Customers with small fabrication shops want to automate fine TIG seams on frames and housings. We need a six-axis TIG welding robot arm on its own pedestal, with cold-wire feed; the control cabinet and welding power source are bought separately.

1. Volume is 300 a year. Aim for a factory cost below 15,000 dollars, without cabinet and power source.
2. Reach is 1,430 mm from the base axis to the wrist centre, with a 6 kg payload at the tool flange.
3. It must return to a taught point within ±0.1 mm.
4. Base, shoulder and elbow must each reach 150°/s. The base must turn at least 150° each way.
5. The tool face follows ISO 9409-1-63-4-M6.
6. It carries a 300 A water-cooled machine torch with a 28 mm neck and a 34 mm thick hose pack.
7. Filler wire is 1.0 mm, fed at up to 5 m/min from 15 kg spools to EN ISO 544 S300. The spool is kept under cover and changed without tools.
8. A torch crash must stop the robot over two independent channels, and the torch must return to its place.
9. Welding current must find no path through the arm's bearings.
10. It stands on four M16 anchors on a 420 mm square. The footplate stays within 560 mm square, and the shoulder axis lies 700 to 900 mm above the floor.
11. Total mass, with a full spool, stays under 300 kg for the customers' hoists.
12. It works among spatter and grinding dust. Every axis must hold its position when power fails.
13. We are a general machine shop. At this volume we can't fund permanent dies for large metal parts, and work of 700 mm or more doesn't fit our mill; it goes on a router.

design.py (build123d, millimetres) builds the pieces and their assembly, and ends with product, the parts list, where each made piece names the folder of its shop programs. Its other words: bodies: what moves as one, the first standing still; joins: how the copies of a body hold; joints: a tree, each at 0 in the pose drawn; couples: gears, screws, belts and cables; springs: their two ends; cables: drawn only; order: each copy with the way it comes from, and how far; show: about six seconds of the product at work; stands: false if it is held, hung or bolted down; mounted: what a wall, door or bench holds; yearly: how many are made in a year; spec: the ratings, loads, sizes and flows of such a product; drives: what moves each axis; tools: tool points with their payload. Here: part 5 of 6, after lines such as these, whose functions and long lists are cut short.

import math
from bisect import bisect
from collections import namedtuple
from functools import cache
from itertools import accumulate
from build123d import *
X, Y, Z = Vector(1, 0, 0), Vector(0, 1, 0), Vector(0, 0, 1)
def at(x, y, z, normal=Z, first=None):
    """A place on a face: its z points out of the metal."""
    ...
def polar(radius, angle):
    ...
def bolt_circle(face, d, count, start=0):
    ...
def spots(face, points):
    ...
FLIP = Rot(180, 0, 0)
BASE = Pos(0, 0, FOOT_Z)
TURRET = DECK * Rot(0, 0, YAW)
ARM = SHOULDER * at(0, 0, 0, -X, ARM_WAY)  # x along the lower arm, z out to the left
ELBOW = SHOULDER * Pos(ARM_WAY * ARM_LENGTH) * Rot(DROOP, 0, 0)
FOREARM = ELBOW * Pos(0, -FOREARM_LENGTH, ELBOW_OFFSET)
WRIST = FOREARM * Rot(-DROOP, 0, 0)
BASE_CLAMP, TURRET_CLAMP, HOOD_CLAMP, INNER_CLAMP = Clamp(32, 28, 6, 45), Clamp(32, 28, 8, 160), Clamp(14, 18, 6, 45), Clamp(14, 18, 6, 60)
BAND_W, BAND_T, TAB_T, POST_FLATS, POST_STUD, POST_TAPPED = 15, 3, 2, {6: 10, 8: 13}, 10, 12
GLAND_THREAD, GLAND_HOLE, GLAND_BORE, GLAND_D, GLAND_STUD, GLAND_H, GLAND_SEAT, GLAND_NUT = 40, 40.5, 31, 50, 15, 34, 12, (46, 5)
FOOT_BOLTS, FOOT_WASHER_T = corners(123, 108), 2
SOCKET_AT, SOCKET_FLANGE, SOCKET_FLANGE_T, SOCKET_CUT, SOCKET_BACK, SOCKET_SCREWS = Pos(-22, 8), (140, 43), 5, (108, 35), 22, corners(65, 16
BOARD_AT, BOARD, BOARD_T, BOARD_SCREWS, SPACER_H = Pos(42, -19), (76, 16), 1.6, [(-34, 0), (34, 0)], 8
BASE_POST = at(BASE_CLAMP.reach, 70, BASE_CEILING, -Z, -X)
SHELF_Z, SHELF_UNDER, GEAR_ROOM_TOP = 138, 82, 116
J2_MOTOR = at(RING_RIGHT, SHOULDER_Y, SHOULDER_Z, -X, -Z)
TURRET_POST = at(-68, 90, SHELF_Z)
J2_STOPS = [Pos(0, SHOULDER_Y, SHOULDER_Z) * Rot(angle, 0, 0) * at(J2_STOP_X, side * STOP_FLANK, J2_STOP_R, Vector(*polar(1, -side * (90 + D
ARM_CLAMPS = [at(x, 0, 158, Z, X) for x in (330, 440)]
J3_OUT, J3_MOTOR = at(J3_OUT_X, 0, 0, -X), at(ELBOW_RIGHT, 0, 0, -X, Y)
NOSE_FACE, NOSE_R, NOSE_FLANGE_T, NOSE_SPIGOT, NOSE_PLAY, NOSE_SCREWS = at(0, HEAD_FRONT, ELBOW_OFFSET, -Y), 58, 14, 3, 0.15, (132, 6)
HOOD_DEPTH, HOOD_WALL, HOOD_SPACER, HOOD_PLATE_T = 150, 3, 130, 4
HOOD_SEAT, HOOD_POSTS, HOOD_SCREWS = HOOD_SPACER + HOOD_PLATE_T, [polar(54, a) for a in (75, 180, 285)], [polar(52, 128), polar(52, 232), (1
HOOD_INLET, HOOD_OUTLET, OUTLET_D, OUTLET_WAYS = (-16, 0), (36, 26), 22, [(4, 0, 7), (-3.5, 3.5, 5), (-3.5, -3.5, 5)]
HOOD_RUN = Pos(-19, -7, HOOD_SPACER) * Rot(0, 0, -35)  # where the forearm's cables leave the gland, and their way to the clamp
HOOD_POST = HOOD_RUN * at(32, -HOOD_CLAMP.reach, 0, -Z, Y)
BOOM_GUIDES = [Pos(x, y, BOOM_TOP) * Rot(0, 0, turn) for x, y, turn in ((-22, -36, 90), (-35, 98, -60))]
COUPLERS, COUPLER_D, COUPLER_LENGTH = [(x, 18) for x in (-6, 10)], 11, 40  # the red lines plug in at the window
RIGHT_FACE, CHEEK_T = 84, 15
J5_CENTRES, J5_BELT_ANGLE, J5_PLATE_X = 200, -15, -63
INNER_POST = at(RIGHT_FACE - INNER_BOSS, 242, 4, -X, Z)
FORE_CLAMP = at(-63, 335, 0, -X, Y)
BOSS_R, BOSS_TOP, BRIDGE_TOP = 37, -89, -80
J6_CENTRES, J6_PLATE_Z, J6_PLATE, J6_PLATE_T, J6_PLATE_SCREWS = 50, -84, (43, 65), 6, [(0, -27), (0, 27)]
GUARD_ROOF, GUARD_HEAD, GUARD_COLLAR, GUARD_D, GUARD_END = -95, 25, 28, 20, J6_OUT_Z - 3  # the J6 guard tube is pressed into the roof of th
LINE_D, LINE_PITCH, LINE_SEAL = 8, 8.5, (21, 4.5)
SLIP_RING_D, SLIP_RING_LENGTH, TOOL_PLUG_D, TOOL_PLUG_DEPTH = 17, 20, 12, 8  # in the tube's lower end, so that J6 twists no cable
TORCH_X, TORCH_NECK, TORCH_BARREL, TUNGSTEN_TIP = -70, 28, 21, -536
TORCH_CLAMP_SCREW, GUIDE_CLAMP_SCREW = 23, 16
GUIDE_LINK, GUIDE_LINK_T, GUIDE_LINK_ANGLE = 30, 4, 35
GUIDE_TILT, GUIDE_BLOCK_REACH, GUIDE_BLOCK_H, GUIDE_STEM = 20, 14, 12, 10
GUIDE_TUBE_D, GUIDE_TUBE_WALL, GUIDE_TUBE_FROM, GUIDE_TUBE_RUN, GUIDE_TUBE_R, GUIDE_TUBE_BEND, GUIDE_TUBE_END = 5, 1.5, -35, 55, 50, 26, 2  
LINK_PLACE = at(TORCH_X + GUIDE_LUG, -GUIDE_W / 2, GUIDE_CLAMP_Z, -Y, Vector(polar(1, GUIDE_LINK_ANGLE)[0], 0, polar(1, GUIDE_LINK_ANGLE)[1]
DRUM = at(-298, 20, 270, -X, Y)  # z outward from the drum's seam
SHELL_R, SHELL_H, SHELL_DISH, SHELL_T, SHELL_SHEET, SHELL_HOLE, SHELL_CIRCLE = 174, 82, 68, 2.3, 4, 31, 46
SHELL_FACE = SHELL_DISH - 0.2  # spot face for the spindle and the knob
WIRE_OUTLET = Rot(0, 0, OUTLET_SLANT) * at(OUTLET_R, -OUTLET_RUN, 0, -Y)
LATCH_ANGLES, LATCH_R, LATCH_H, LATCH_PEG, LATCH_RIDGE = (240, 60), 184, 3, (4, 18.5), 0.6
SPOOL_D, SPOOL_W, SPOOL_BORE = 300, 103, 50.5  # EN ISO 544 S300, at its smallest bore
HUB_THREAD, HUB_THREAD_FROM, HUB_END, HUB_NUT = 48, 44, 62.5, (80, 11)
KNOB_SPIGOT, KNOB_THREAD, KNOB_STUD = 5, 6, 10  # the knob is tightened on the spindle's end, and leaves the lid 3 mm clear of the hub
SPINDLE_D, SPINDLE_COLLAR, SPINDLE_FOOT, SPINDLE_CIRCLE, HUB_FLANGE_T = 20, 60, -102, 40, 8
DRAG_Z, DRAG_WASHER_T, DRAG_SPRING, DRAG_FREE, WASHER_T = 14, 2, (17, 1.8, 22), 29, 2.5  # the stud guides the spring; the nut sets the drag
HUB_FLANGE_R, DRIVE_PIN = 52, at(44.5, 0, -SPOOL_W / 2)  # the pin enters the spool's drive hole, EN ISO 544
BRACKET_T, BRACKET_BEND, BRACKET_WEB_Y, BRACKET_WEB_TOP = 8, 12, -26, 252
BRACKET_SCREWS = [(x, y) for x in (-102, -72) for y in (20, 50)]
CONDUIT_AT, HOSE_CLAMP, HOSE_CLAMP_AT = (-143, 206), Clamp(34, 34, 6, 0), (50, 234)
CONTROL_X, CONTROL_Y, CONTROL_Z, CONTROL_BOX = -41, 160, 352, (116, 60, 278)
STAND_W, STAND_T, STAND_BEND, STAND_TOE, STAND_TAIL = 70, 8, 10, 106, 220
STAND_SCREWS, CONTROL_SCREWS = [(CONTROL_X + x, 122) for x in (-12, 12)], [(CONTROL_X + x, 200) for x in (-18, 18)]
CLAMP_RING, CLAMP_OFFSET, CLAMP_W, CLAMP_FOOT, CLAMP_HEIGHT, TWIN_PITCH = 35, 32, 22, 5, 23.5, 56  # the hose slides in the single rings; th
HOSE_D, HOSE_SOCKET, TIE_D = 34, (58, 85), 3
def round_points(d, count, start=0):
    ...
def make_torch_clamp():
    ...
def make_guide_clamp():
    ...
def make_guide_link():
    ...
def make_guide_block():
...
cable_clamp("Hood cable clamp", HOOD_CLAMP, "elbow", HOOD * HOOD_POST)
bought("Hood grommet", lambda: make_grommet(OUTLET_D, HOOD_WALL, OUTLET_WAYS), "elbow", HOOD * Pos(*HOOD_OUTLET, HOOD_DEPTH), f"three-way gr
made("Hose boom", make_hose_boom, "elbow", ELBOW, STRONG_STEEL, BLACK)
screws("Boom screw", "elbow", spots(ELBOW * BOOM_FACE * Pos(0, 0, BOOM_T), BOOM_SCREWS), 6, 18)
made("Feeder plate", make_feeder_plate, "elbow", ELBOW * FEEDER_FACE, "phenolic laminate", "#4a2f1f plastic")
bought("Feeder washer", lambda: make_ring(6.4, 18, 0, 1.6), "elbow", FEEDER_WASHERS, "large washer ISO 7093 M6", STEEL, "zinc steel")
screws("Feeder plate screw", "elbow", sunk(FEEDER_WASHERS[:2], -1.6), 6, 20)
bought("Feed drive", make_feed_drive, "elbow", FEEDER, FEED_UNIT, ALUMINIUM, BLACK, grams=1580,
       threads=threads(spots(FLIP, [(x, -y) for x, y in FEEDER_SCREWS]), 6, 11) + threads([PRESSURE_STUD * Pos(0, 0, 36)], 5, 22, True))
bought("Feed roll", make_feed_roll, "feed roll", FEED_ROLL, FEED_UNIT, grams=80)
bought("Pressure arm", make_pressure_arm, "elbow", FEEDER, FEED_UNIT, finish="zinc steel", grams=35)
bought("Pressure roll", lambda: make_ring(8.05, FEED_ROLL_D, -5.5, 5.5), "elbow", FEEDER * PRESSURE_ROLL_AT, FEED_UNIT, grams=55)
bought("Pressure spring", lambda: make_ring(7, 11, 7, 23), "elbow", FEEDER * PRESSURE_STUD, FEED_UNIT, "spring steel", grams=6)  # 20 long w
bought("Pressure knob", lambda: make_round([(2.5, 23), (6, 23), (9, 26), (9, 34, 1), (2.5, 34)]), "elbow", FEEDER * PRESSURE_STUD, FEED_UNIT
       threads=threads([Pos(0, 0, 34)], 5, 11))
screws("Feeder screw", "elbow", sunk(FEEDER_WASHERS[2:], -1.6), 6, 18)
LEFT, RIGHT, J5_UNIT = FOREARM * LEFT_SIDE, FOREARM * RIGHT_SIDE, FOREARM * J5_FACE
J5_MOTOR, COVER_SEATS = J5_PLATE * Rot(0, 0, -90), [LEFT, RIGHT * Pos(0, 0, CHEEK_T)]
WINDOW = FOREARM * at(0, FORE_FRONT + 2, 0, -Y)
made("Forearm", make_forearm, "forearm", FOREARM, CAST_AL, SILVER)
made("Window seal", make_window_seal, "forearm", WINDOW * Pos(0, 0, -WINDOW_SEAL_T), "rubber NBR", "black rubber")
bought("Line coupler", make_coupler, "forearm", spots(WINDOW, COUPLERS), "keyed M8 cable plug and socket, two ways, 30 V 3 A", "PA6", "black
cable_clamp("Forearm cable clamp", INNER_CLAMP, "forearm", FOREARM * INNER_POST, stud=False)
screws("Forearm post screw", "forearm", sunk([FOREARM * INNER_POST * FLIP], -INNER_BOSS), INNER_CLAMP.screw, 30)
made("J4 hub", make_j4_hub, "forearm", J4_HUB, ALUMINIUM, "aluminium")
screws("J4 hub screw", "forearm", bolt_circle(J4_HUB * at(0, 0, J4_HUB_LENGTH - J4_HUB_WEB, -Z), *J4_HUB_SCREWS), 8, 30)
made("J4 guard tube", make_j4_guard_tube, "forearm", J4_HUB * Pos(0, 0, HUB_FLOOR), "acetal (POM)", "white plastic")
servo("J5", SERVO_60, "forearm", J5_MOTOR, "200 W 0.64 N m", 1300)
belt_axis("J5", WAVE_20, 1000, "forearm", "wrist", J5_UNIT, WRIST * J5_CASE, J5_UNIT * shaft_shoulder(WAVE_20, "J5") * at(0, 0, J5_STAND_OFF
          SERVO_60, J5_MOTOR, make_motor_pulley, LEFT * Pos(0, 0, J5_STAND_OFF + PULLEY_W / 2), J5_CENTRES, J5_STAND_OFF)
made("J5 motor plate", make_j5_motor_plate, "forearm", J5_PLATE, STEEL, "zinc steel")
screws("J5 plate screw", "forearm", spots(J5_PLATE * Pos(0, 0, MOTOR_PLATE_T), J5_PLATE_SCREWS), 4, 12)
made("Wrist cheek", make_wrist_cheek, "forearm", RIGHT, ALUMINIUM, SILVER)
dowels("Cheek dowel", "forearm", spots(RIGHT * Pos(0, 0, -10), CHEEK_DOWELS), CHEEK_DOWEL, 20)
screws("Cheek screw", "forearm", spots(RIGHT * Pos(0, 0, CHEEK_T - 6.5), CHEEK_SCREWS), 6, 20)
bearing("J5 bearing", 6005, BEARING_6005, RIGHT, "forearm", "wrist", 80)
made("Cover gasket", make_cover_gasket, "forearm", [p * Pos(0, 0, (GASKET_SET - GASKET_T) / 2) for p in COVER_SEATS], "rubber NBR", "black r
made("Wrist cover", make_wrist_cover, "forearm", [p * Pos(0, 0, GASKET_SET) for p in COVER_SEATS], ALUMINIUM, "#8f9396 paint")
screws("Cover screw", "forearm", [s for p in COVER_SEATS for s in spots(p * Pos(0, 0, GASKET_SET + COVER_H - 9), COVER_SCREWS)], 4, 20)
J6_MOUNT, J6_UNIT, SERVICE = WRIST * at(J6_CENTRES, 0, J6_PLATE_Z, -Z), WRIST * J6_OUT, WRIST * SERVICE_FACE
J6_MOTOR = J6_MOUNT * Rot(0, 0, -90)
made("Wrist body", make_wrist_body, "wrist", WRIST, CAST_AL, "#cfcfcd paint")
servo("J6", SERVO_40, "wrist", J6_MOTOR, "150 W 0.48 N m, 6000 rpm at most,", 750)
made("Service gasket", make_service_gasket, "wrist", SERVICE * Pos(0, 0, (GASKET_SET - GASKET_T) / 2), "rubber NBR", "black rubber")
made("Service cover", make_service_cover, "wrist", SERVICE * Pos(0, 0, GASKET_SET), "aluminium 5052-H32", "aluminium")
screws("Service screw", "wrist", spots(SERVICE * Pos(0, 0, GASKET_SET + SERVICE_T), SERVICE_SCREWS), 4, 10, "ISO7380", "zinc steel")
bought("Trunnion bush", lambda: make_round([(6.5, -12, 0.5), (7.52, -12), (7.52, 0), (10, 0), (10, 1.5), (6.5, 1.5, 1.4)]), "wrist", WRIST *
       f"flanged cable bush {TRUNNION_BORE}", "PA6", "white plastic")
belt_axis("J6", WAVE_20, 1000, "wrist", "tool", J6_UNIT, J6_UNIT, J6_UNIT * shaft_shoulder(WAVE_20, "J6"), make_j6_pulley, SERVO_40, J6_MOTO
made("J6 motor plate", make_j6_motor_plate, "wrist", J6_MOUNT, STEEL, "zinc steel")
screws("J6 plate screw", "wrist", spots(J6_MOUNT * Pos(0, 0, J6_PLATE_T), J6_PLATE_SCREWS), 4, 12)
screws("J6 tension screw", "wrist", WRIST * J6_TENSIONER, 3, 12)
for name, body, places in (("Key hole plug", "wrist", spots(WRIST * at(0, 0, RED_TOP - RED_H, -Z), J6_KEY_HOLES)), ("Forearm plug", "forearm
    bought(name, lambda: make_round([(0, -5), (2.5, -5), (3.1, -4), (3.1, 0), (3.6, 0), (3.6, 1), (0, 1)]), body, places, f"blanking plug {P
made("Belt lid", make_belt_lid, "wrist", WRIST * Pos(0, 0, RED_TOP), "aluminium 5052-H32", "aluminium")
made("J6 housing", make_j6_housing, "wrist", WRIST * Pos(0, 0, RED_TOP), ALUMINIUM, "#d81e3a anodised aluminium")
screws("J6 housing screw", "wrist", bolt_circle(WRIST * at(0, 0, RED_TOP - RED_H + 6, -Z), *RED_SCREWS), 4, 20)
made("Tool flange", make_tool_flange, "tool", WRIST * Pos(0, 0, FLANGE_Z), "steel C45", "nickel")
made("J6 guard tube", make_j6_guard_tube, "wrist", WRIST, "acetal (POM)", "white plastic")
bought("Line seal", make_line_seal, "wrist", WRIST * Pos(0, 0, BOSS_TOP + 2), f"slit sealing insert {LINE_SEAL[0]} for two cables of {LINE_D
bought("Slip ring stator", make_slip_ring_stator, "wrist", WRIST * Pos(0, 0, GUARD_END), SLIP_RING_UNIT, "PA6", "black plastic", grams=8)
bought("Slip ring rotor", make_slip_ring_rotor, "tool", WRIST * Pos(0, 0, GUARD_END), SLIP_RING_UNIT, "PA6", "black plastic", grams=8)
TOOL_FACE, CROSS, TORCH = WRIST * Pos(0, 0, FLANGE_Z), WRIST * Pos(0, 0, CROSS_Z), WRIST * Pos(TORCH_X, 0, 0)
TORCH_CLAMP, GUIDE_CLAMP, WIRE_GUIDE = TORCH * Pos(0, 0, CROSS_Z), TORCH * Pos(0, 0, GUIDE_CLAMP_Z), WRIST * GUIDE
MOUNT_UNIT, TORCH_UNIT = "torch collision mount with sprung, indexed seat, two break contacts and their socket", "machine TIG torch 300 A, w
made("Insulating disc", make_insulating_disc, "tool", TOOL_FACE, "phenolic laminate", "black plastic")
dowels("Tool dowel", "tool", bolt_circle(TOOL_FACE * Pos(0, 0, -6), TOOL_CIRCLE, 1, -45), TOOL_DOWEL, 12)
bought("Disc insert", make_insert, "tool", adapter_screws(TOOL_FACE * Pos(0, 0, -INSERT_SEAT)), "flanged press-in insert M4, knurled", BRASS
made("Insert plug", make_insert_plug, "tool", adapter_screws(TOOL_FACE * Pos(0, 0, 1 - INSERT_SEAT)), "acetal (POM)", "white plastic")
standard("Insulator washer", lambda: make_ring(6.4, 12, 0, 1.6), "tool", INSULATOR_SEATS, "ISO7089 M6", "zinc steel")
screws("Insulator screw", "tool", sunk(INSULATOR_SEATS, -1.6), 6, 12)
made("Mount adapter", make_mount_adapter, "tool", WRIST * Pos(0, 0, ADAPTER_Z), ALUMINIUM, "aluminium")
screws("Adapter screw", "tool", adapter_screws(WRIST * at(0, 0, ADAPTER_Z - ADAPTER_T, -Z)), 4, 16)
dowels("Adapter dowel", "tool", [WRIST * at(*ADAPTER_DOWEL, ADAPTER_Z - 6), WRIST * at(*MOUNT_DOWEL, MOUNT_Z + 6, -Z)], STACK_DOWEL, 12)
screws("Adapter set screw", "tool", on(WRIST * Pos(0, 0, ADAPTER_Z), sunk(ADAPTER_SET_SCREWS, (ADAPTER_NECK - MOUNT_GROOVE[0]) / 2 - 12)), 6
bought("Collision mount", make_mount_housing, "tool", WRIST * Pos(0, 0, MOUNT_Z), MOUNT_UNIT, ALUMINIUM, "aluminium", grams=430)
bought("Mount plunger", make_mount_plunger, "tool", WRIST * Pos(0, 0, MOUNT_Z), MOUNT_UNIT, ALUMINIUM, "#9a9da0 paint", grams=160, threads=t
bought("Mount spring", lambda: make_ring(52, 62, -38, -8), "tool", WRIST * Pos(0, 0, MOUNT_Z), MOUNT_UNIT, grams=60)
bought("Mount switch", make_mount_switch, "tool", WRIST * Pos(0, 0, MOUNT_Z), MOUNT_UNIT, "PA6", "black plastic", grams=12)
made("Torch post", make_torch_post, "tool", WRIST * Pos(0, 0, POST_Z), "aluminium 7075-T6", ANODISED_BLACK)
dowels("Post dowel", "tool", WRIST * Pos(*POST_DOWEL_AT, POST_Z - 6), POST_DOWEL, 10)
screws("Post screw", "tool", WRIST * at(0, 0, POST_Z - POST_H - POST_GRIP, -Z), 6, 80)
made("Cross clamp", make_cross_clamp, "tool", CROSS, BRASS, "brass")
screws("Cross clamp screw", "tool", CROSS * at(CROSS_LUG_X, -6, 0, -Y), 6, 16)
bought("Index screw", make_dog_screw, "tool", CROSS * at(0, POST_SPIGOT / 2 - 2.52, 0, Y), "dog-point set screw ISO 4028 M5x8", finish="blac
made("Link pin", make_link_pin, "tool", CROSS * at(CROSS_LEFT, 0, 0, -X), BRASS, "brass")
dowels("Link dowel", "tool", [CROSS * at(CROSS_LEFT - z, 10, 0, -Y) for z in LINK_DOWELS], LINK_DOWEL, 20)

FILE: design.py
made("Torch clamp", make_torch_clamp, "tool", TORCH_CLAMP, ALUMINIUM, ANODISED_BLACK)
screws("Torch clamp screw", "tool", TORCH_CLAMP * at(-8, TORCH_CLAMP_SCREW + 4, 0, -X), 5, 16)
bought("Torch head", make_torch_head, "tool", TORCH, TORCH_UNIT, "bakelite", "black plastic", grams=260)
bought("Torch barrel", make_torch_barrel, "tool", TORCH, TORCH_UNIT, "bakelite", "#e6dcbc plastic", grams=220, threads=threads([at(0, 0, -466, -Z)], 8, 12, pitch=1))
bought("Lead strap", make_lead_strap, "tool", TORCH, "elastic cable strap 28", "rubber", "black rubber")
made("Guide clamp", make_guide_clamp, "tool", GUIDE_CLAMP, BRASS, "brass")
screws("Guide clamp screw", "tool", GUIDE_CLAMP * at(-8, GUIDE_CLAMP_SCREW + 3, 0, -X), 4, 16, finish="zinc steel")
FRONT_END = "TIG front end 2.4 mm: tungsten in its collet and collet body, insulator, alumina cup and starting ring"
bought("Tungsten", lambda: make_round([(0, TUNGSTEN_TIP), (0.2, TUNGSTEN_TIP), (1.2, TUNGSTEN_TIP + 5), (1.2, -386), (0, -386)]), "tool", TORCH, FRONT_END)
bought("Cup insulator", lambda: make_round([(5, -490), (11, -490), (14, -483), (14, -466), (5, -466)]), "tool", TORCH, FRONT_END, "PTFE", "white plastic", grams=22)
bought("Collet body", make_collet_body, "tool", TORCH, FRONT_END, "copper", "copper", grams=22, threads=threads([Pos(0, 0, -456)], 8, 10, True, 1))
bought("Gas cup", lambda: make_round([(5.5, -529), (7, -529), (9, -521), (9, -490), (5, -490), (5, -498), (7, -500), (7, -521)]), "tool", TORCH, FRONT_END, "glass", "#e79a8a plastic", grams=16)
bought("Cup ring", lambda: make_ring(18, 24, -515, -505), "tool", TORCH, FRONT_END, BRASS, "#7d5a3c paint", grams=14)
made("Guide link", make_guide_link, "tool", WRIST * LINK_PLACE, "brass C260", "brass")
screws("Link screw", "tool", spots(WRIST * LINK_PLACE * Pos(0, 0, GUIDE_LINK_T), [(0, 0), (GUIDE_LINK, 0)]), 5, 10, finish="zinc steel")
made("Guide block", make_guide_block, "tool", WIRE_GUIDE, BRASS, "brass")
screws("Guide set screw", "tool", WIRE_GUIDE * at(GUIDE_STEM / 2 + 5.98, 0, 0, X), 4, 6, "ISO4026")
made("Guide holder", make_guide_holder, "tool", WIRE_GUIDE, BRASS, "brass")
made("Guide tube", make_guide_tube, "tool", WIRE_GUIDE * Pos(0, 0, GUIDE_TUBE_FROM), "copper", "copper")
bought("Conduit nipple", lambda: make_round([(1.25, -5), (3, -5), (3, 0), (6.5, 0), (6.5, 11), (5.5, 11), (5.5, 13), (7, 13), (7, 15), (4.1, 15), (4.1, 3), (1.25, 3)]), "tool", WIRE_GUIDE * Pos(0, 0, HOLDER_TOP),
       "push-in fitting M6 for 8 mm tube", BRASS, "brass", threads=threads([Location()], 6, 5, True))

# Spool drum and feeder control
SPOOL, TURRET_GLAND = TURRET * DRUM, TURRET * at(CONDUIT_AT[0], BRACKET_WEB_Y, CONDUIT_AT[1], -Y)
LUGS = [SPOOL * Rot(0, 0, a) for a in LATCH_ANGLES]
CONTROL = TURRET * Pos(CONTROL_X - STAND_W / 2, CONTROL_Y, CONTROL_Z)
DRAG = DRAG_Z + DRAG_WASHER_T + WASHER_T
CONTROL_UNIT, SPOOL_UNIT = "cold-wire feeder control 24 V with panel and insulated hose couplings", "spool S300 with 15 kg of filler wire"
made("Spool bracket", make_spool_bracket, "turret", TURRET, STRONG_STEEL, BLACK)
screws("Bracket screw", "turret", spots(TURRET * Pos(0, 0, SHELF_Z + BRACKET_T), BRACKET_SCREWS), 8, 18)
gland("Turret", "turret", TURRET_GLAND, BRACKET_T)
cable_clamp("Turret hose clamp", HOSE_CLAMP, "turret", TURRET * WING_SEAT)
made("Spindle", make_spindle, "turret", SPOOL, "steel C45", "blackened steel", threads=threads([Pos(0, 0, SPINDLE_END)], SPINDLE_THREAD, SPINDLE_END - DRAG_Z - 3, True))
screws("Spindle screw", "turret", bolt_circle(SPOOL * at(0, 0, SPINDLE_FOOT - BRACKET_T, -Z), SPINDLE_CIRCLE, 3), 8, 20)
made("Drum shell", make_drum_shell, "turret", [SPOOL * FLIP, SPOOL], "ABS", "#1b1c1f plastic")
made("Wire horn", make_wire_horn, "turret", SPOOL * FLIP, "ABS", "#1b1c1f plastic")
bought("Wire inlet", make_wire_inlet, "turret", SPOOL * FLIP * WIRE_OUTLET, "wire guide with a flared, hardened mouth and a push-in collet for 6 mm liner", finish="blackened steel", grams=22)
screws("Shell screw", "turret", bolt_circle(SPOOL * Pos(0, 0, SHELL_T - SHELL_DISH), SHELL_CIRCLE, 3, 60), 5, 10, "ISO7380")
made("Drum lug", make_drum_lug, "turret", [p * FLIP for p in LUGS] + LUGS, "ABS", "#1b1c1f plastic")
bought("Drum clip", make_drum_clip, "turret", LUGS, "spring clip 20 wide for a grip of 6, with finger loop", "spring steel", "blackened steel", flexible=True)
made("Spool hub", make_spool_hub, "spool", SPOOL, "acetal (POM)", "black plastic", threads=threads([Pos(0, 0, HUB_END)], HUB_THREAD, HUB_END - HUB_THREAD_FROM - 4, True))
screws("Drive pin", "spool", SPOOL * DRIVE_PIN, 4, HUB_FLANGE_T)
bought("Reel", make_reel, "spool", SPOOL, SPOOL_UNIT, "PS", "black plastic", grams=700)
bought("Filler wire", lambda: make_ring(200, SPOOL_D - 14, 4 - SPOOL_W / 2, SPOOL_W / 2 - 4), "spool", SPOOL, SPOOL_UNIT, STEEL, "steel", grams=15000)
bought("Hub nut", make_hub_nut, "spool", SPOOL * Pos(0, 0, SPOOL_W / 2), f"spool hand nut M{HUB_THREAD}x2", "PA6", "black plastic", threads=threads([Pos(0, 0, HUB_NUT[1])], HUB_THREAD, HUB_NUT[1]))
bought("Drag washer", lambda: make_ring(12.5, 30, 0, DRAG_WASHER_T), "turret", SPOOL * Pos(0, 0, DRAG_Z), "friction washer 12.5 x 30 x 2", "bakelite", "#6b4a2b plastic")
standard("Spring washer", lambda: make_ring(13, 24, 0, WASHER_T), "turret", [SPOOL * Pos(0, 0, z) for z in (DRAG - WASHER_T, DRAG + DRAG_SPRING[2])], "ISO7089 M12", "zinc steel")
made("Drag spring", make_drag_spring, "turret", SPOOL * Pos(0, 0, DRAG), "spring steel", "steel")
standard("Drag nut", lambda: make_lock_nut(12, 18, 10.8), "turret", SPOOL * Pos(0, 0, DRAG + DRAG_SPRING[2] + WASHER_T), "ISO7040 M12", "zinc steel")
bought("Drum knob", make_knob, "turret", SPOOL * Pos(0, 0, SHELL_FACE), f"star knob with a centring spigot 30.5 and a shouldered steel stud M{KNOB_THREAD}x{KNOB_STUD}", "PA6", "black plastic",
       threads=threads([Pos(0, 0, -KNOB_SPIGOT)], KNOB_THREAD, KNOB_STUD, True))
made("Control stand", make_control_stand, "turret", TURRET, STEEL, BLACK)
screws("Stand screw", "turret", spots(TURRET * Pos(0, 0, SHELF_Z + STAND_T), STAND_SCREWS), 8, 18)
bought("Feeder control", make_feeder_control, "turret", CONTROL, CONTROL_UNIT, SHEET, BLACK, grams=2600, threads=threads(spots(FLIP, [(STAND_W / 2 + x - CONTROL_X, CONTROL_Y - y) for x, y in CONTROL_SCREWS]), 6, 12))
bought("Control panel", make_control_panel, "turret", CONTROL, CONTROL_UNIT, "PC", "#c3c7d2 plastic", grams=60)
bought("Coupling panel", make_coupling_panel, "turret", CONTROL, CONTROL_UNIT, "PA6", "black plastic")
screws("Control screw", "turret", [p * FLIP for p in spots(TURRET * Pos(0, 0, CONTROL_Z - STAND_T), CONTROL_SCREWS)], 6, 16)

if __name__ == "__main__":
    assembly = Compound(children=[
        *copies("Floor plate"),  # Floor plate
        *copies("Column"),  # Column
        *copies("Splayed gusset"),  # Splayed gusset
        *copies("Side gusset"),  # Side gusset
        *copies("Head plate"),  # Head plate
        *copies("Earth box"),  # Earth box
        *copies("Earth box screw"),  # Earth box screw
        *copies("Foot plate"),  # Foot plate
        *copies("Foot dowel"),  # Foot dowel
        *copies("Foot washer"),  # Foot washer
        *copies("Foot bolt"),  # Foot bolt
        *copies("Base"),  # Base
        *copies("Base screw"),  # Base screw
        *copies("J1 carrier screw"),  # J1 carrier screw
        *copies("Deck seal"),  # Deck seal
        *copies("Sleeve seal"),  # Sleeve seal
        *copies("Earth lug"),  # Earth lug
        *copies("Earth screw"),  # Earth screw
        *copies("Cable sleeve"),  # Cable sleeve
        *copies("Sleeve liner"),  # Sleeve liner
        *copies("Sleeve screw"),  # Sleeve screw
        *copies("Base cable clamp post"),  # Base cable clamp post
        *copies("Base cable clamp"),  # Base cable clamp
        *copies("Base cable clamp screw"),  # Base cable clamp screw
        *copies("J1 bumper"),  # J1 bumper
        *copies("J1 drain plug washer"),  # J1 drain plug washer
        *copies("J1 drain grease plug"),  # J1 drain grease plug
        *copies("Connector plate"),  # Connector plate
        *copies("Connector plate screw"),  # Connector plate screw
        *copies("Robot socket"),  # Robot socket
        *copies("Socket screw"),  # Socket screw
        *copies("Battery holder"),  # Battery holder
        *copies("Battery holder nut"),  # Battery holder nut
        *copies("Battery board"),  # Battery board
        *copies("Board spacer"),  # Board spacer
        *copies("Spacer screw"),  # Spacer screw
        *copies("Board screw"),  # Board screw
        *copies("J1 reducer case"),  # J1 reducer case
        *copies("J1 reducer carrier"),  # J1 reducer carrier
        *copies("J1 input gear"),  # J1 input gear
        *copies("J1 case seal"),  # J1 case seal
        *copies("Centre wheel"),  # Centre wheel
        *copies("Wheel screw"),  # Wheel screw
        *copies("J1 bearing outer ring"),  # J1 bearing outer ring
        *copies("J1 bearing inner ring"),  # J1 bearing inner ring
        *copies("J1 lip seal"),  # J1 lip seal
        *copies("Turret"),  # Turret
        *copies("Collar plate"),  # Collar plate
        *copies("J1 case screw"),  # J1 case screw
        *copies("Collar bolt"),  # Collar bolt
        *copies("Collar screw"),  # Collar screw
        *copies("Stop dog"),  # Stop dog
        *copies("J1 motor housing"),  # J1 motor housing
        *copies("J1 motor stator"),  # J1 motor stator
        *copies("J1 motor brake"),  # J1 motor brake
        *copies("J1 motor encoder"),  # J1 motor encoder
        *copies("J1 motor rotor"),  # J1 motor rotor
        *copies("J1 motor screw"),  # J1 motor screw
        *copies("J1 motor seal"),  # J1 motor seal
        *copies("Pinion"),  # Pinion
        *copies("Pinion washer"),  # Pinion washer
        *copies("Pinion screw"),  # Pinion screw
        *copies("Right turret guard"),  # Right turret guard
        *copies("Left turret guard"),  # Left turret guard
        *copies("Guard screw"),  # Guard screw
        *copies("J1 plug washer"),  # J1 plug washer
        *copies("J1 grease plug"),  # J1 grease plug
        *copies("J2 plug washer"),  # J2 plug washer
        *copies("J2 grease plug"),  # J2 grease plug
        *copies("J2 bumper"),  # J2 bumper
        *copies("J2 bumper plate"),  # J2 bumper plate
        *copies("J2 bumper screw"),  # J2 bumper screw
        *copies("Turret cable clamp post"),  # Turret cable clamp post
        *copies("Turret cable clamp"),  # Turret cable clamp
        *copies("Turret cable clamp screw"),  # Turret cable clamp screw
        *copies("J2 reducer case"),  # J2 reducer case
        *copies("J2 reducer carrier"),  # J2 reducer carrier
        *copies("J2 input gear"),  # J2 input gear
        *copies("J2 case seal"),  # J2 case seal
        *copies("J3 reducer case"),  # J3 reducer case
        *copies("J3 reducer carrier"),  # J3 reducer carrier
        *copies("J3 input gear"),  # J3 input gear
        *copies("J3 case seal"),  # J3 case seal
        *copies("J2 motor housing"),  # J2 motor housing
        *copies("J2 motor stator"),  # J2 motor stator
        *copies("J2 motor brake"),  # J2 motor brake
        *copies("J2 motor encoder"),  # J2 motor encoder
        *copies("J2 motor rotor"),  # J2 motor rotor
        *copies("J2 motor screw"),  # J2 motor screw
        *copies("J2 motor seal"),  # J2 motor seal
        *copies("J3 motor housing"),  # J3 motor housing
        *copies("J3 motor stator"),  # J3 motor stator
        *copies("J3 motor brake"),  # J3 motor brake
        *copies("J3 motor encoder"),  # J3 motor encoder
        *copies("J3 motor rotor"),  # J3 motor rotor
        *copies("J3 motor screw"),  # J3 motor screw
        *copies("J3 motor seal"),  # J3 motor seal
        *copies("J3 motor plug"),  # J3 motor plug
        *copies("J2 case screw"),  # J2 case screw
        *copies("J2 gear screw"),  # J2 gear screw
        *copies("J2 carrier seal"),  # J2 carrier seal
        *copies("J2 carrier ring"),  # J2 carrier ring
        *copies("J2 carrier screw"),  # J2 carrier screw
        *copies("J2 outlet plug washer"),  # J2 outlet plug washer
        *copies("J2 outlet grease plug"),  # J2 outlet grease plug
        *copies("J3 case screw"),  # J3 case screw
        *copies("J3 gear screw"),  # J3 gear screw
        *copies("J3 carrier seal"),  # J3 carrier seal
        *copies("J3 carrier ring"),  # J3 carrier ring
        *copies("J3 carrier screw"),  # J3 carrier screw
        *copies("J3 outlet plug washer"),  # J3 outlet plug washer
        *copies("J3 outlet grease plug"),  # J3 outlet grease plug
        *copies("Lower arm"),  # Lower arm
        *copies("J3 bumper"),  # J3 bumper
        *copies("Arm cover"),  # Arm cover
        *copies("Arm cover screw"),  # Arm cover screw
        *copies("Arm clamp"),  # Arm clamp
        *copies("Arm clamp screw"),  # Arm clamp screw
        *copies("Boom guide"),  # Boom guide
        *copies("Boom guide screw"),  # Boom guide screw
        *copies("Forearm clamp"),  # Forearm clamp
        *copies("Forearm clamp screw"),  # Forearm clamp screw
        *copies("Elbow housing"),  # Elbow housing
        *copies("J3 plug washer"),  # J3 plug washer
        *copies("J3 grease plug"),  # J3 grease plug
        *copies("J4 motor housing"),  # J4 motor housing
        *copies("J4 motor stator"),  # J4 motor stator
        *copies("J4 motor brake"),  # J4 motor brake
        *copies("J4 motor encoder"),  # J4 motor encoder
        *copies("J4 motor rotor"),  # J4 motor rotor
        *copies("J4 motor screw"),  # J4 motor screw
        *copies("J4 motor plug"),  # J4 motor plug
        *copies("J4 reducer case"),  # J4 reducer case
        *copies("J4 flexspline"),  # J4 flexspline
        *copies("J4 wave generator"),  # J4 wave generator
        *copies("J4 case screw"),  # J4 case screw
        *copies("J4 output screw"),  # J4 output screw
        *copies("J4 pulley"),  # J4 pulley
        *copies("J4 motor pulley"),  # J4 motor pulley
        *copies("J4 pulley screw"),  # J4 pulley screw
        *copies("J4 key screw"),  # J4 key screw
        *copies("J4 belt"),  # J4 belt
        *copies("J4 motor plate"),  # J4 motor plate
        *copies("J4 plate screw"),  # J4 plate screw
        *copies("J4 tension pin"),  # J4 tension pin
        *copies("J4 tension screw"),  # J4 tension screw
        *copies("J4 nose"),  # J4 nose
        *copies("J4 nose screw"),  # J4 nose screw
        *copies("J4 bearing outer ring"),  # J4 bearing outer ring
        *copies("J4 bearing inner ring"),  # J4 bearing inner ring
        *copies("Elbow hood"),  # Elbow hood
        *copies("Hood spacer"),  # Hood spacer
        *copies("Hood plate"),  # Hood plate
        *copies("Hood plate screw"),  # Hood plate screw
        *copies("Hood screw"),  # Hood screw
        *copies("Hood connector"),  # Hood connector
        *copies("Hood locknut"),  # Hood locknut
        *copies("Hood cable clamp post"),  # Hood cable clamp post
        *copies("Hood cable clamp"),  # Hood cable clamp
        *copies("Hood cable clamp screw"),  # Hood cable clamp screw
        *copies("Hood grommet"),  # Hood grommet
        *copies("Hose boom"),  # Hose boom
        *copies("Boom screw"),  # Boom screw
        *copies("Feeder plate"),  # Feeder plate
        *copies("Feeder washer"),  # Feeder washer
        *copies("Feeder plate screw"),  # Feeder plate screw
        *copies("Feed drive"),  # Feed drive
        *copies("Feed roll"),  # Feed roll
        *copies("Pressure arm"),  # Pressure arm
        *copies("Pressure roll"),  # Pressure roll
        *copies("Pressure spring"),  # Pressure spring
        *copies("Pressure knob"),  # Pressure knob
        *copies("Feeder screw"),  # Feeder screw
        *copies("Forearm"),  # Forearm
        *copies("Window seal"),  # Window seal
        *copies("Line coupler"),  # Line coupler
        *copies("Forearm cable clamp post"),  # Forearm cable clamp post
        *copies("Forearm cable clamp"),  # Forearm cable clamp
        *copies("Forearm cable clamp screw"),  # Forearm cable clamp screw
        *copies("Forearm post screw"),  # Forearm post screw
        *copies("J4 hub"),  # J4 hub
        *copies("J4 hub screw"),  # J4 hub screw
        *copies("J4 guard tube"),  # J4 guard tube
        *copies("J5 motor housing"),  # J5 motor housing
        *copies("J5 motor stator"),  # J5 motor stator
        *copies("J5 motor brake"),  # J5 motor brake
        *copies("J5 motor encoder"),  # J5 motor encoder
        *copies("J5 motor rotor"),  # J5 motor rotor
        *copies("J5 motor screw"),  # J5 motor screw
        *copies("J5 motor plug"),  # J5 motor plug
        *copies("J5 reducer case"),  # J5 reducer case
        *copies("J5 flexspline"),  # J5 flexspline
        *copies("J5 wave generator"),  # J5 wave generator
        *copies("J5 case screw"),  # J5 case screw
        *copies("J5 output screw"),  # J5 output screw
        *copies("J5 pulley"),  # J5 pulley
        *copies("J5 motor pulley"),  # J5 motor pulley
        *copies("J5 pulley screw"),  # J5 pulley screw
        *copies("J5 key screw"),  # J5 key screw
        *copies("J5 belt"),  # J5 belt
        *copies("J5 motor plate"),  # J5 motor plate
        *copies("J5 plate screw"),  # J5 plate screw
        *copies("Wrist cheek"),  # Wrist cheek
        *copies("Cheek dowel"),  # Cheek dowel
        *copies("Cheek screw"),  # Cheek screw
        *copies("J5 bearing outer ring"),  # J5 bearing outer ring
        *copies("J5 bearing inner ring"),  # J5 bearing inner ring
        *copies("Cover gasket"),  # Cover gasket
        *copies("Wrist cover"),  # Wrist cover
        *copies("Cover screw"),  # Cover screw
        *copies("Wrist body"),  # Wrist body
        *copies("J6 motor housing"),  # J6 motor housing
        *copies("J6 motor stator"),  # J6 motor stator
        *copies("J6 motor brake"),  # J6 motor brake
        *copies("J6 motor encoder"),  # J6 motor encoder
        *copies("J6 motor rotor"),  # J6 motor rotor
        *copies("J6 motor screw"),  # J6 motor screw
        *copies("J6 motor plug"),  # J6 motor plug
        *copies("Service gasket"),  # Service gasket
        *copies("Service cover"),  # Service cover
        *copies("Service screw"),  # Service screw
        *copies("Trunnion bush"),  # Trunnion bush
        *copies("J6 reducer case"),  # J6 reducer case
        *copies("J6 flexspline"),  # J6 flexspline
        *copies("J6 wave generator"),  # J6 wave generator
        *copies("J6 case screw"),  # J6 case screw
        *copies("J6 output screw"),  # J6 output screw
        *copies("J6 pulley"),  # J6 pulley
        *copies("J6 motor pulley"),  # J6 motor pulley
        *copies("J6 pulley screw"),  # J6 pulley screw
        *copies("J6 key screw"),  # J6 key screw
        *copies("J6 belt"),  # J6 belt
        *copies("J6 motor plate"),  # J6 motor plate
        *copies("J6 plate screw"),  # J6 plate screw
        *copies("J6 tension screw"),  # J6 tension screw
        *copies("Key hole plug"),  # Key hole plug
        *copies("Forearm plug"),  # Forearm plug
        *copies("Belt lid"),  # Belt lid
        *copies("J6 housing"),  # J6 housing
        *copies("J6 housing screw"),  # J6 housing screw
        *copies("Tool flange"),  # Tool flange
        *copies("J6 guard tube"),  # J6 guard tube
        *copies("Line seal"),  # Line seal
        *copies("Slip ring stator"),  # Slip ring stator
        *copies("Slip ring rotor"),  # Slip ring rotor
        *copies("Insulating disc"),  # Insulating disc
        *copies("Tool dowel"),  # Tool dowel
        *copies("Disc insert"),  # Disc insert
        *copies("Insert plug"),  # Insert plug
        *copies("Insulator washer"),  # Insulator washer
        *copies("Insulator screw"),  # Insulator screw
        *copies("Mount adapter"),  # Mount adapter
        *copies("Adapter screw"),  # Adapter screw
        *copies("Adapter dowel"),  # Adapter dowel
        *copies("Adapter set screw"),  # Adapter set screw
        *copies("Collision mount"),  # Collision mount
        *copies("Mount plunger"),  # Mount plunger
        *copies("Mount spring"),  # Mount spring
        *copies("Mount switch"),  # Mount switch
        *copies("Torch post"),  # Torch post
        *copies("Post dowel"),  # Post dowel
        *copies("Post screw"),  # Post screw
        *copies("Cross clamp"),  # Cross clamp
        *copies("Cross clamp screw"),  # Cross clamp screw
        *copies("Index screw"),  # Index screw
        *copies("Link pin"),  # Link pin
        *copies("Link dowel"),  # Link dowel
        *copies("Torch clamp"),  # Torch clamp
        *copies("Torch clamp screw"),  # Torch clamp screw
        *copies("Torch head"),  # Torch head
        *copies("Torch barrel"),  # Torch barrel
        *copies("Lead strap"),  # Lead strap
        *copies("Guide clamp"),  # Guide clamp
        *copies("Guide clamp screw"),  # Guide clamp screw
        *copies("Tungsten"),  # Tungsten
        *copies("Cup insulator"),  # Cup insulator
        *copies("Collet body"),  # Collet body
        *copies("Gas cup"),  # Gas cup
        *copies("Cup ring"),  # Cup ring
        *copies("Guide link"),  # Guide link
        *copies("Link screw"),  # Link screw
        *copies("Guide block"),  # Guide block
        *copies("Guide set screw"),  # Guide set screw
        *copies("Guide holder"),  # Guide holder
        *copies("Guide tube"),  # Guide tube
        *copies("Conduit nipple"),  # Conduit nipple
        *copies("Spool bracket"),  # Spool bracket
        *copies("Bracket screw"),  # Bracket screw
        *copies("Turret connector"),  # Turret connector
        *copies("Turret locknut"),  # Turret locknut
        *copies("Turret hose clamp"),  # Turret hose clamp
        *copies("Turret hose clamp screw"),  # Turret hose clamp screw
        *copies("Spindle"),  # Spindle
        *copies("Spindle screw"),  # Spindle screw
        *copies("Drum shell"),  # Drum shell
        *copies("Wire horn"),  # Wire horn
        *copies("Wire inlet"),  # Wire inlet
        *copies("Shell screw"),  # Shell screw
        *copies("Drum lug"),  # Drum lug
        *copies("Drum clip"),  # Drum clip
        *copies("Spool hub"),  # Spool hub
        *copies("Drive pin"),  # Drive pin
        *copies("Reel"),  # Reel
        *copies("Filler wire"),  # Filler wire
        *copies("Hub nut"),  # Hub nut
        *copies("Drag washer"),  # Drag washer
        *copies("Spring washer"),  # Spring washer
        *copies("Drag spring"),  # Drag spring
        *copies("Drag nut"),  # Drag nut
        *copies("Drum knob"),  # Drum knob
        *copies("Control stand"),  # Control stand
        *copies("Stand screw"),  # Stand screw
        *copies("Feeder control"),  # Feeder control
        *copies("Control panel"),  # Control panel
        *copies("Coupling panel"),  # Coupling panel
        *copies("Control screw"),  # Control screw
    ])

# ======== Order of assembly ========


def way(frame, direction):
    return [round(v, 5) for v in (frame * Pos(direction)).position - frame.position]


def put(pieces, frame=Location(), direction=Z, travel=60):
    return {"put": names(*listed(pieces)), "from": way(frame, direction), "travel": travel}

def each(*pieces, travel=60):
    """Every copy comes down its own axis; those that lie alike share a step."""
    steps = {}
    for name in pieces:
        for copy, place in zip(names(name), PIECES[name].places):
            steps.setdefault((name, *way(place, Z)), []).append(copy)
    return [{"put": group, "from": list(key[1:]), "travel": travel} for key, group in steps.items()]


def group(name, steps, frame, direction, travel):
    return [{"group": name, "steps": steps}, put(f"@{name}", frame, direction, travel)]


def laid(piece):
    return {"put": names(piece), "in_place": "wound"}


def motor_parts(axis):
    return [f"{axis} motor {part}" for part in ("housing", "stator", "brake", "encoder", "rotor")]


def cycloid_parts(axis):
    return [f"{axis} reducer case", f"{axis} reducer carrier", f"{axis} input gear"]


def wave_parts(axis):
    return [f"{axis} reducer case", f"{axis} flexspline", f"{axis} wave generator"]


def belt_motor(axis, motor):
    return [put(motor_parts(axis)), put(f"{axis} motor plate", motor), *each(f"{axis} motor screw", travel=150), put(f"{axis} motor pulley", motor), *each(f"{axis} key screw", travel=20)]


def plugs(axis):
    return f"{axis} plug washer", f"{axis} grease plug"


def clamp_parts(name):
    return f"{name} post", name, f"{name} screw"


def sealed_motor(axis, motor):
    return [put(motor_parts(axis)), put(f"{axis} motor seal", motor)]


def sealed_reducer(axis):
    return [put(cycloid_parts(axis)), laid(f"{axis} case seal")]


PEDESTAL_STEPS = [put("Floor plate"), put("Column", travel=40), put("Splayed gusset", travel=320), put("Side gusset", travel=320), put("Head plate"), *each("Earth box", "Earth box screw")]
PANEL_STEPS = [put("Connector plate"), *each("Robot socket", "Socket screw", "Battery holder"), put("Battery holder nut", PANEL_OUT, -Z), *each("Board spacer", "Spacer screw", "Battery board", "Board screw")]
BASE_STEPS = [
    put("Turret"), put("J1 lip seal", direction=-Z, travel=120),
    *group("J1 reducer", [*sealed_reducer("J1"), *each("Centre wheel", "Wheel screw"), put(["J1 bearing outer ring", "J1 bearing inner ring"])], TURRET, -Z, 130),
    *group("collar", [put("Collar plate"), put("Stop dog", direction=-Z)], TURRET, -Z, 60), *each("J1 case screw", "Collar bolt", "Collar screw"),
    *group("base casting", [put("Base"), *each("J1 bumper", "Deck seal", *plugs("J1 drain")), *each("Earth lug", "Earth screw", travel=110), *group("connector plate", PANEL_STEPS, PANEL_OUT, Z, 80), *each("Connector plate screw")], BASE, -Z, 40),
    *each("J1 carrier screw", "Sleeve seal", travel=140), put("Cable sleeve", direction=-Z, travel=270), *each("Sleeve screw", travel=120), put("Sleeve liner", travel=180), *each(*clamp_parts("Base cable clamp"), travel=110),
    *group("foot plate", [put("Foot plate"), put("Foot dowel")], BASE, -Z, 40), *each("Base screw")]
FOOT_BOLT_STEPS = [{"put": [copy], "path": [[0, 0, 45], [math.copysign(120, x), 0, 0]]} for name in ("Foot washer", "Foot bolt") for copy, (x, _) in zip(names(name), FOOT_BOLTS)]
TURRET_STEPS = [
    put("Right turret guard", TURRET, X, 130), put("Left turret guard", TURRET, -X, 90), *each("Guard screw", *plugs("J1"), *plugs("J2")),
    *[put([f"J2 bumper-{k + 1}", f"J2 bumper plate-{k + 1}"], TURRET * stop) for k, stop in enumerate(J2_STOPS)], *each("J2 bumper screw", *clamp_parts("Turret cable clamp")),
    *group("J1 motor", [*sealed_motor("J1", PINION), *each("Pinion", "Pinion washer", "Pinion screw")], TURRET, Z, 360), *each("J1 motor screw", travel=320),
    *group("J2 reducer", sealed_reducer("J2"), TURRET, -X, 140), *each("J2 case screw"), *group("J2 motor", sealed_motor("J2", TURRET * J2_MOTOR), TURRET, X, 200), *each("J2 motor screw", travel=240), *each("J2 gear screw")]
ELBOW_STEPS = [
    put("Elbow housing"), *group("J3 reducer", sealed_reducer("J3"), ELBOW, -X, 140), *each("J3 case screw"), *group("J3 motor", sealed_motor("J3", ELBOW * J3_MOTOR), ELBOW, X, 100),
    *each("J3 motor screw", travel=170), *each("J3 gear screw", travel=100), *each(*plugs("J3"), travel=170), *each("J3 motor plug")]
J6_STEPS = [
    put("J6 housing"), put(wave_parts("J6"), J6_UNIT, Z, 70), *each("J6 case screw"), put("Tool flange", J6_UNIT), *each("J6 output screw"),
    put("J6 pulley", J6_UNIT, -Z), *each("J6 pulley screw", travel=20), put("Belt lid", WRIST)]
# The J6 motor stands in by its slack until both pulleys are in the belt. The tension screw then draws it out, and its plate screws are tightened through the key holes.
WRIST_STEPS = [
    put("Wrist body"), put("J6 guard tube", J6_UNIT), *group("J6 motor", belt_motor("J6", J6_MOTOR), J6_MOTOR, Z, 150), *each("J6 plate screw"), laid("J6 belt"),
    *group("J6 reducer", J6_STEPS, J6_UNIT, Z, 70), *each("J6 housing screw"), put(["Slip ring stator", "Slip ring rotor"], J6_UNIT), put("Line seal", WRIST, Z, 160),
    *each("J6 tension screw", "Key hole plug", "Trunnion bush", "J6 motor plug", "Service gasket", "Service cover", "Service screw", travel=40), put(wave_parts("J5"), J5_UNIT), *each("J5 case screw")]
# The forearm's cable clamp and the J5 motor's plugs go in by the front window, before it is sealed.
THROUGH_WINDOW = way(FOREARM, -Y * 330)
J5_PLUG_STEPS = [{"put": [plug], "path": [way(J5_MOTOR, X * 12), way(FOREARM, -X * 10), THROUGH_WINDOW]} for plug in names("J5 motor plug")[::-1]]
FOREARM_STEPS = [
    put("Forearm"), *group("J4 hub", [put("J4 hub"), put("J4 nose", J4_HUB, Z, 90), put(["J4 bearing outer ring", "J4 bearing inner ring"], J4_HUB)], J4_HUB, -Z, 30), *each("J4 hub screw", travel=100),
    put("J4 guard tube", J4_UNIT), *group("J4 reducer", [put(wave_parts("J4")), put("J4 pulley", J4_UNIT), *each("J4 pulley screw", travel=20)], J4_UNIT, Z, 90), *each("J4 case screw"),
    {"group": "forearm cable clamp", "steps": each(*clamp_parts("Forearm cable clamp"))}, {"put": ["@forearm cable clamp"], "path": [way(FOREARM, -X * 28), THROUGH_WINDOW]}, *each("Forearm post screw"),
    *group("J5 motor", belt_motor("J5", J5_MOTOR), LEFT, Z, 150), *each("J5 plate screw", "Forearm plug"), *J5_PLUG_STEPS, *group("window seal", each("Window seal", "Line coupler"), WINDOW, Z, 40),
    *group("wrist", WRIST_STEPS, FOREARM, X, 200), *each("J5 output screw"), put("J5 pulley", LEFT), *each("J5 pulley screw", travel=20), laid("J5 belt"),
    *each("Cheek dowel"), put(["J5 bearing outer ring", "J5 bearing inner ring"], RIGHT), put("Wrist cheek", RIGHT),
    *each("Cheek screw", "Cover gasket", "Wrist cover", "Cover screw", "Forearm clamp", "Forearm clamp screw")]
NOSE_SCREW_STEPS = [{"put": [screw], "path": [way(ELBOW, -Y * 40), way(ELBOW * NOSE_FACE, Vector(*out, 0))]} for screw, out in zip(names("J4 nose screw"), round_points(*NOSE_SCREWS))]
# The J4 belt is laid into its open room. The motor goes in by its slack, and the tension screws push it out before the plate screws are tightened.
J4_STEPS = [
    *group("forearm", FOREARM_STEPS, J4_HUB, Z, 100), *each("J4 output screw", travel=100), *NOSE_SCREW_STEPS, *each("J4 tension pin"), put("J4 belt", HOOD),
    *group("J4 motor", belt_motor("J4", J4_MOTOR), HOOD, Z, 60), *each("J4 tension screw", travel=90), *each("J4 plate screw", travel=160), *each("J4 motor plug", "Hood spacer", travel=20),
    *group("hood plate", [put("Hood plate"), *each("Hood connector"), put("Hood locknut", HOOD, -Z), *each(*clamp_parts("Hood cable clamp"))], HOOD, Z, 80), *each("Hood plate screw"),
    *group("hood", [put("Elbow hood"), *each("Hood grommet")], HOOD, Z, 180), *each("Hood screw"),
    *group("feeder", [put("Feeder plate"), put(["Feed drive", "Feed roll", "Pressure arm", "Pressure roll", "Pressure spring", "Pressure knob"], FEEDER), put(names("Feeder washer")[2:], FEEDER, -Z), *each("Feeder screw")], FEEDER, X, 120),
    put(names("Feeder washer")[:2], FEEDER, X, 20), *each("Feeder plate screw", travel=160),
    put("Hose boom", ELBOW, -X), *each("Boom screw", "Boom guide", "Boom guide screw")]
TORCH_STEPS = [
    put("Cross clamp"), *each("Link pin"), put("Torch clamp", WRIST, -X), *each("Link dowel"), put(["Torch head", "Torch barrel"], WRIST, Z, 240), *each("Torch clamp screw"),
    put("Lead strap", WRIST, -Z, 180), put("Guide clamp", WRIST, -Z, 120), *each("Guide clamp screw"), put(["Tungsten", "Cup insulator", "Collet body", "Gas cup", "Cup ring"], WRIST, -Z, 100),
    *group("wire guide", [put("Guide holder"), put("Guide tube", WIRE_GUIDE, -Z, 20), put("Guide block", WIRE_GUIDE), *each("Guide set screw", "Conduit nipple")], WRIST, -Y, 60), *each("Guide link", "Link screw")]
TOOL_STEPS = [
    *group("insulator", [put("Insulating disc"), *each("Disc insert", "Insert plug", "Tool dowel")], WRIST, -Z, 60), *each("Insulator washer", "Insulator screw"),
    *group("adapter", [put("Mount adapter"), *each("Adapter dowel")], WRIST, -Z, 60), *each("Adapter screw"),
    put(["Collision mount", "Mount plunger", "Mount spring", "Mount switch"], WRIST, -Z), *each("Adapter set screw"),
    *group("post", [put("Torch post"), *each("Post dowel")], WRIST, -Z, 60), *each("Post screw", travel=100), *group("torch", TORCH_STEPS, WRIST, -Z, 110), *each("Index screw", "Cross clamp screw")]
BRACKET_STEPS = [put("Spool bracket"), *each("Turret connector"), put("Turret locknut", TURRET, Y, 100), *each("Spindle", "Spindle screw", "Turret hose clamp", "Turret hose clamp screw")]
CONTROL_STEPS = [put("Control stand"), put(["Feeder control", "Control panel", "Coupling panel"]), *each("Control screw")]

DRUM_STEPS = [
    *group("drum", [put("Drum shell-1"), put("Wire horn", SPOOL, X), *each("Wire inlet"), put(["Drum lug-1", "Drum lug-2"], SPOOL, -Z, 90)], SPOOL, Z, 200), *each("Shell screw", travel=160),
    *group("spool hub", [put("Spool hub"), *each("Drive pin", travel=120)], SPOOL, Z, 160),
    *[put(copy, SPOOL, Z, 90) for copy in ("Drag washer", "Spring washer-1", "Drag spring", "Spring washer-2", "Drag nut")],
    put(["Reel", "Filler wire"], SPOOL, Z, 160), *each("Hub nut"),
    *group("drum lid", [put("Drum shell-2"), put(["Drum lug-3", "Drum lug-4"], SPOOL, Z, 90)], SPOOL, Z, 100), *each("Drum knob"), *[put(clip, lug, X, 30) for clip, lug in zip(names("Drum clip"), LUGS)]]
ORDER = [
    *PEDESTAL_STEPS, *group("base and turret", BASE_STEPS, BASE, Z, 60), *FOOT_BOLT_STEPS, *TURRET_STEPS,
    *group("spool bracket", BRACKET_STEPS, TURRET, Z, 350), *each("Bracket screw"), *group("feeder control", CONTROL_STEPS, TURRET, Y, 150), *each("Stand screw"),
    {"group": "lower arm", "steps": [put("Lower arm"), *each("J2 carrier seal", "J3 carrier seal", "J3 bumper", *plugs("J2 outlet"), *plugs("J3 outlet"))]}, {"put": ["@lower arm"], "path": [way(ARM, Z * 25), way(TURRET, Z * 400)]},
    *each("J2 carrier ring", "J2 carrier screw", travel=50), *group("elbow", ELBOW_STEPS, ELBOW, X, 40), *each("J3 carrier ring", "J3 carrier screw", travel=100),
    *each("Arm cover", "Arm cover screw", "Arm clamp", "Arm clamp screw", travel=30), *J4_STEPS, *TOOL_STEPS, *DRUM_STEPS]

# ======== Cables ========


def lay(body, frame, *points):
    return [(body, (frame * Pos(p)).position) for p in points]


def lane(body, stations, x=0, y=0):
    """One cable through the stations, at x, y in their section and along their z."""
    return [(body, (s * Pos(x, y)).position, Plane(s).z_dir) for s in stations]


def into(body, face):
    return lane(body, [face * FLIP])


def heading(route, k):
    """The way a cable runs at its point k."""
    if len(route[k]) > 2:
        return route[k][2]
    before, after = route[k][1] - route[max(k - 1, 0)][1], route[min(k + 1, len(route) - 1)][1] - route[k][1]
    return (before * after.length ** 2 + after * before.length ** 2 if 0 < k < len(route) - 1 else before + after).normalized()


def cable(d, finish, *legs):
    route = [point for leg in legs for point in leg]
    return {"d": d, "finish": finish, "through": [[body, list(point), list(heading(route, k))] for k, (body, point, *_) in enumerate(route)]}


def bundle(start, radius, frame, *points):
    """Stations along a bundle of cables, which runs from start by way of the points and rounds each corner."""
    stations, points = [start], [(frame * Pos(p)).position for p in points]
    for corner, after in zip(points, points[1:]):
        come, go = Plane(stations[-1]).z_dir, (after - corner).normalized()
        angle, axis = come.get_angle(go), come.cross(go).normalized()
        straight, steps = (corner - stations[-1].position).length - radius * math.tan(math.radians(angle / 2)), math.ceil(angle / 46)
        stations.append(stations[-1] * Pos(0, 0, straight))
        centre = Pos(stations[-1].position + axis.cross(come) * radius)
        for _ in range(steps):
            stations.append(centre * Location((0, 0, 0), axis, angle / steps) * centre.inverse() * stations[-1])
    return [*stations, stations[-1] * Pos(0, 0, (points[-1] - stations[-1].position).length)]


def eye(foot, c):
    return (foot * Pos(c.reach, 0, c.post + TAB_T / 2)).position


# Each cable's diameter and its place in the bundle, through J1 and through J4
J1_LANES = {"arm power": (16, -5.6, -5.7), "arm signals": (13, -3.7, 8.7), "J1 power": (9, 7.5, 8.7), "J2 power": (9, 11.5, 0.2), "J2 encoder": (6, 10.5, -7.6), "feeder control": (7, 4.7, -11.6), "J1 encoder": (6, 3.5, 1.5)}
J4_LANES = {name: (d, *polar((HOOD_CLAMP.bore - d) / 2, angle)) for name, d, angle in
            (("J5 power", 6, 120), ("J5 encoder", 5, 206), ("J6 power", 4, 268), ("J6 encoder", 4, 320), ("right stop", 3.5, 9), ("left stop", 3.5, 54))}
BASE_EYE, TURRET_EYE, HOOD_EYE, INNER_EYE = eye(BASE_POST, BASE_CLAMP), eye(TURRET_POST, TURRET_CLAMP), eye(HOOD_RUN.inverse() * HOOD_POST, HOOD_CLAMP), eye(INNER_POST, INNER_CLAMP)
BASE_BUNDLE = bundle(BASE * at(*BASE_EYE + Y * BAND_W / 2, -Y), 48, BASE, (0, 0, BASE_EYE.Z), (0, 0, 125))
TURRET_BUNDLE = bundle(TURRET * at(0, 0, SHELF_Z), 48, TURRET, (0, 0, 157), (TURRET_EYE.X, 0, TURRET_EYE.Z), TURRET_EYE + Y * BAND_W / 2)
MOTOR_BUNDLE = bundle(TURRET_BUNDLE[-1], 40, TURRET, TURRET_EYE + Y * 51, (-44, 141, 170), (-44, -35, 170), (10, -35, 170))[1:]
HOOD_BUNDLE = bundle(HOOD * HOOD_RUN * at(0, 0, HOOD_PLATE_T + GLAND_SEAT, -Z), 22, HOOD, *[(HOOD_RUN * Pos(x, 0, HOOD_EYE.Z)).position for x in (0, 96)], (0, 0, 8), (0, 0, -10))
FORE_BUNDLE = bundle(HOOD_BUNDLE[-1] * Pos(0, 0, 70), 22, FOREARM, (0, 394, 0), (-43, 370, 10), (-10, 344, -53), (49, 318, -15), INNER_EYE + Y * 30, INNER_EYE - Y * BAND_W / 2)  # with a loose turn for J4


def through_j1(name, finish, way_x, way_y, *legs):
    """A cable from its ways in the base's socket, through both clamps and the J1 sleeve, and on."""
    d, x, y = J1_LANES[name]
    return cable(d, finish, lane("ground", [SOCKET * at(way_x, way_y, -SOCKET_BACK, -Z)]), lane("ground", BASE_BUNDLE, x, y), lane("turret", TURRET_BUNDLE + MOTOR_BUNDLE * name.startswith("J"), x, y), *legs)


def through_j4(name, finish, *legs):
    """A cable from the conduit's end in the hood, through both clamps and the J4 guard tube, and on."""
    d, x, y = J4_LANES[name]
    return cable(d, finish, lane("elbow", HOOD_BUNDLE, x, y), lane("forearm", FORE_BUNDLE, x, y), *legs)


def to_conduit(x, y):
    return lane("turret", [TURRET_GLAND * Pos(0, 0, z) for z in (-GLAND_STUD, GLAND_SEAT)], x, y)


def from_inlet(x, y):
    """Out of the conduit, through its gland into the hood."""
    return lane("elbow", [HOOD * Pos(HOOD_INLET) * at(x, y, HOOD_SEAT + z, -Z) for z in (GLAND_SEAT, -GLAND_STUD)])


def by_outlet(way):
    """Out of the hood's grommet, toward the J3 motor and the feeder."""
    return lane("elbow", [HOOD * Pos(*HOOD_OUTLET, HOOD_DEPTH + z) for z in (-8, 6)], *OUTLET_WAYS[way][:2])

def to_plug(axis, k, side=None):
    """Into the top or a side of a motor's power or encoder plug."""
    plug = PIECES[f"{axis} motor plug"]
    return into(plug.body, plug.places[k] * (at(*side * 8 + Z * 7, side) if side else at(0, 0, 13)))


def through_ring(body, clamp, y, sign):
    return lane(body, [clamp * at(sign * x, y, CLAMP_HEIGHT, X * sign) for x in (-CLAMP_W / 2, CLAMP_W / 2)])


def to_j6(side):
    """Out through the right cheek, round a clock-spring loop under its cover, and in through the trunnion to the motor's plug.

    The loop lies loose as drawn, and winds in by 0.65 of a turn over the range of J5."""
    high, apart, r, cheek = 29 + 2.2 * side, 2.2 * side, 13, at(RIGHT_FACE, 0, 0, X)
    loop = [(*polar(34, -105 - 45 * step), high) for step in range(6)]
    curl = [Vector(r, apart - r, high) + Vector(*polar(r, -45 * step)) for step in range(1, 5)]
    return (lane("forearm", [RIGHT * Pos(J5_CENTRES, -3 * side, -11)])
            + lay("forearm", RIGHT, (J5_CENTRES - 1, -3 * side, 5), (J5_CENTRES - 5, -3 * side, 17), (J5_CENTRES - 22, -2 - 2 * side, high - 1),
                  (J5_CENTRES - 50, -6, high), (70, -17, high), (30, -29, high))
            + lay("forearm", FOREARM * cheek, *loop[:4]) + lay("wrist", WRIST * cheek, *loop[4:], (32, -6, high), *curl, (0, apart - 4, high - 4), (0, apart, high - r))
            + lay("wrist", WRIST, (RIGHT_FACE + 2, -1, apart), (77, 2, apart), (73, 10, 1.3 * apart), (72.5, 19, 0.5 + 3.7 * side), (68, 28, 1.5 + 5.3 * side), (J6_CENTRES + 8, 32, 2.5 + 7 * side)))


def red_line(coupler, side):
    """From its coupler in the forearm's window, over the wrist and down the J6 guard tube to the slip ring. It bends with J5, and nothing twists it."""
    x = side * LINE_PITCH / 2
    return cable(LINE_D, RED_LINE, lane("forearm", [coupler * Pos(0, 0, COUPLER_LENGTH / 2)]), lay("forearm", FOREARM, (1.4 * x + 1, 85, 34)),
                 lay("wrist", WRIST, (x - 2, 22 + 2 * side, 56 + 2 * side), (x - 1, -23, 6), (x, -6, -52)), lane("wrist", [WRIST * at(x, 0, z, -Z) for z in (BOSS_TOP + 2, GUARD_END + SLIP_RING_LENGTH)]))


def board_leads(x, *points):
    """A pair from the plug at x on the battery board, to a terminal at the last point."""
    plug = BOARD_PLACE * Pos(x, 0, BOARD_T)
    return [cable(1.5, colour, lane("ground", bundle(plug, 6, plug, *points), side)) for side, colour in ((-1.25, "red plastic"), (1.25, SIGNAL))]


def hose_tie(k, tail):
    """A cord once round the hose pack at its point k, with its end standing off to the right."""
    (body, centre, *_), along, r = HOSE[k], heading(HOSE, k), (HOSE_D + TIE_D) / 2 + 0.2
    turn = [(*polar(r, 45 * step - 90), TIE_D * (step - 4) / 7) for step in range(9)]
    return cable(TIE_D, SIGNAL, lay(body, at(*centre, along, X - along * along.X), *turn, (tail, -r, turn[-1][2])))


# The torch's hose pack slides through the rings on forearm and boom, so that the loop behind the elbow gives J4 its slack and takes it back.
# It is gripped twice on the lower arm and once on the turret, with a loop for J3 above and one for J2 below.
HOSE = [*lay("tool", WRIST, (-114, -14, -284), (-114, -28, -278), (-116, -104, -223)), *lay("wrist", WRIST, (-112, -134, -141), (-104, -134, -49)),
        *lay("forearm", WRIST, (-98, -120, 25), (-90, -72, 104), (-86, 30, 151), (-88, 140, 124), (-103, 233, 58)), *through_ring("forearm", FOREARM * FORE_CLAMP, -CLAMP_OFFSET / 2, 1),
        *lay("forearm", ELBOW, (-66, -202, 270)), *lay("elbow", ELBOW, (-38, -176, 350), (-13, -136, 435)), *through_ring("elbow", ELBOW * BOOM_GUIDES[0], -CLAMP_OFFSET / 2, 1),
        *through_ring("elbow", ELBOW * BOOM_GUIDES[1], -CLAMP_OFFSET / 2, -1),
        *lay("elbow", ELBOW, (-150, 252, 472), (-146, 352, 392), (-140, 362, 256), (-176, 322, 108), (-254, 244, 16)), *lay("lower arm", ELBOW, (-296, 128, -30), (-236, -2, -54)),
        *[point for clamp in on(ARM, ARM_CLAMPS)[::-1] for point in through_ring("lower arm", clamp, TWIN_PITCH / 2, -1)],
        *lay("lower arm", TURRET, (-189, -53, 448), (-194, -148, 379)), *lay("turret", TURRET, (-197, -157, 269), (-198, -82, 200)),
        *lane("turret", [TURRET * at(*eye(WING_SEAT, HOSE_CLAMP) + Y * y, Y) for y in (-BAND_W / 2, BAND_W / 2)]), *lay("turret", TURRET, (-191, 175, 193), (-162, 322, 223), (-79, 378, 338), (-34, 317, 409)),
        *into("turret", CONTROL * at(HOSE_SOCKET[0], CONTROL_BOX[1] + 16, HOSE_SOCKET[1], Y))]
HOSE_TIES = {3: 24, 5: 26, 6: 28, 7: 22, 8: 32, 12: 24, 14: 80, 19: 22}  # the point that is tied, and the length of the end
CONDUIT = [*lane("turret", [TURRET_GLAND * Pos(0, 0, z) for z in (GLAND_SEAT, GLAND_H)]), *lay("turret", TURRET, (-152, -167, 238)), *lay("lower arm", TURRET, (-162, -206, 338), (-168, -172, 410), (-178, -84, 470)),
           *[point for clamp in on(ARM, ARM_CLAMPS) for point in through_ring("lower arm", clamp, -TWIN_PITCH / 2, 1)], *lay("lower arm", ARM, (550, -4, 188)),
           *lay("elbow", ELBOW, (-174, 100, -66), (-120, 245, -40), (-64, 312, 90), (-28, 237, 192)), *lane("elbow", [HOOD * at(*HOOD_INLET, HOOD_SEAT + z, -Z) for z in (GLAND_H, GLAND_SEAT)])]
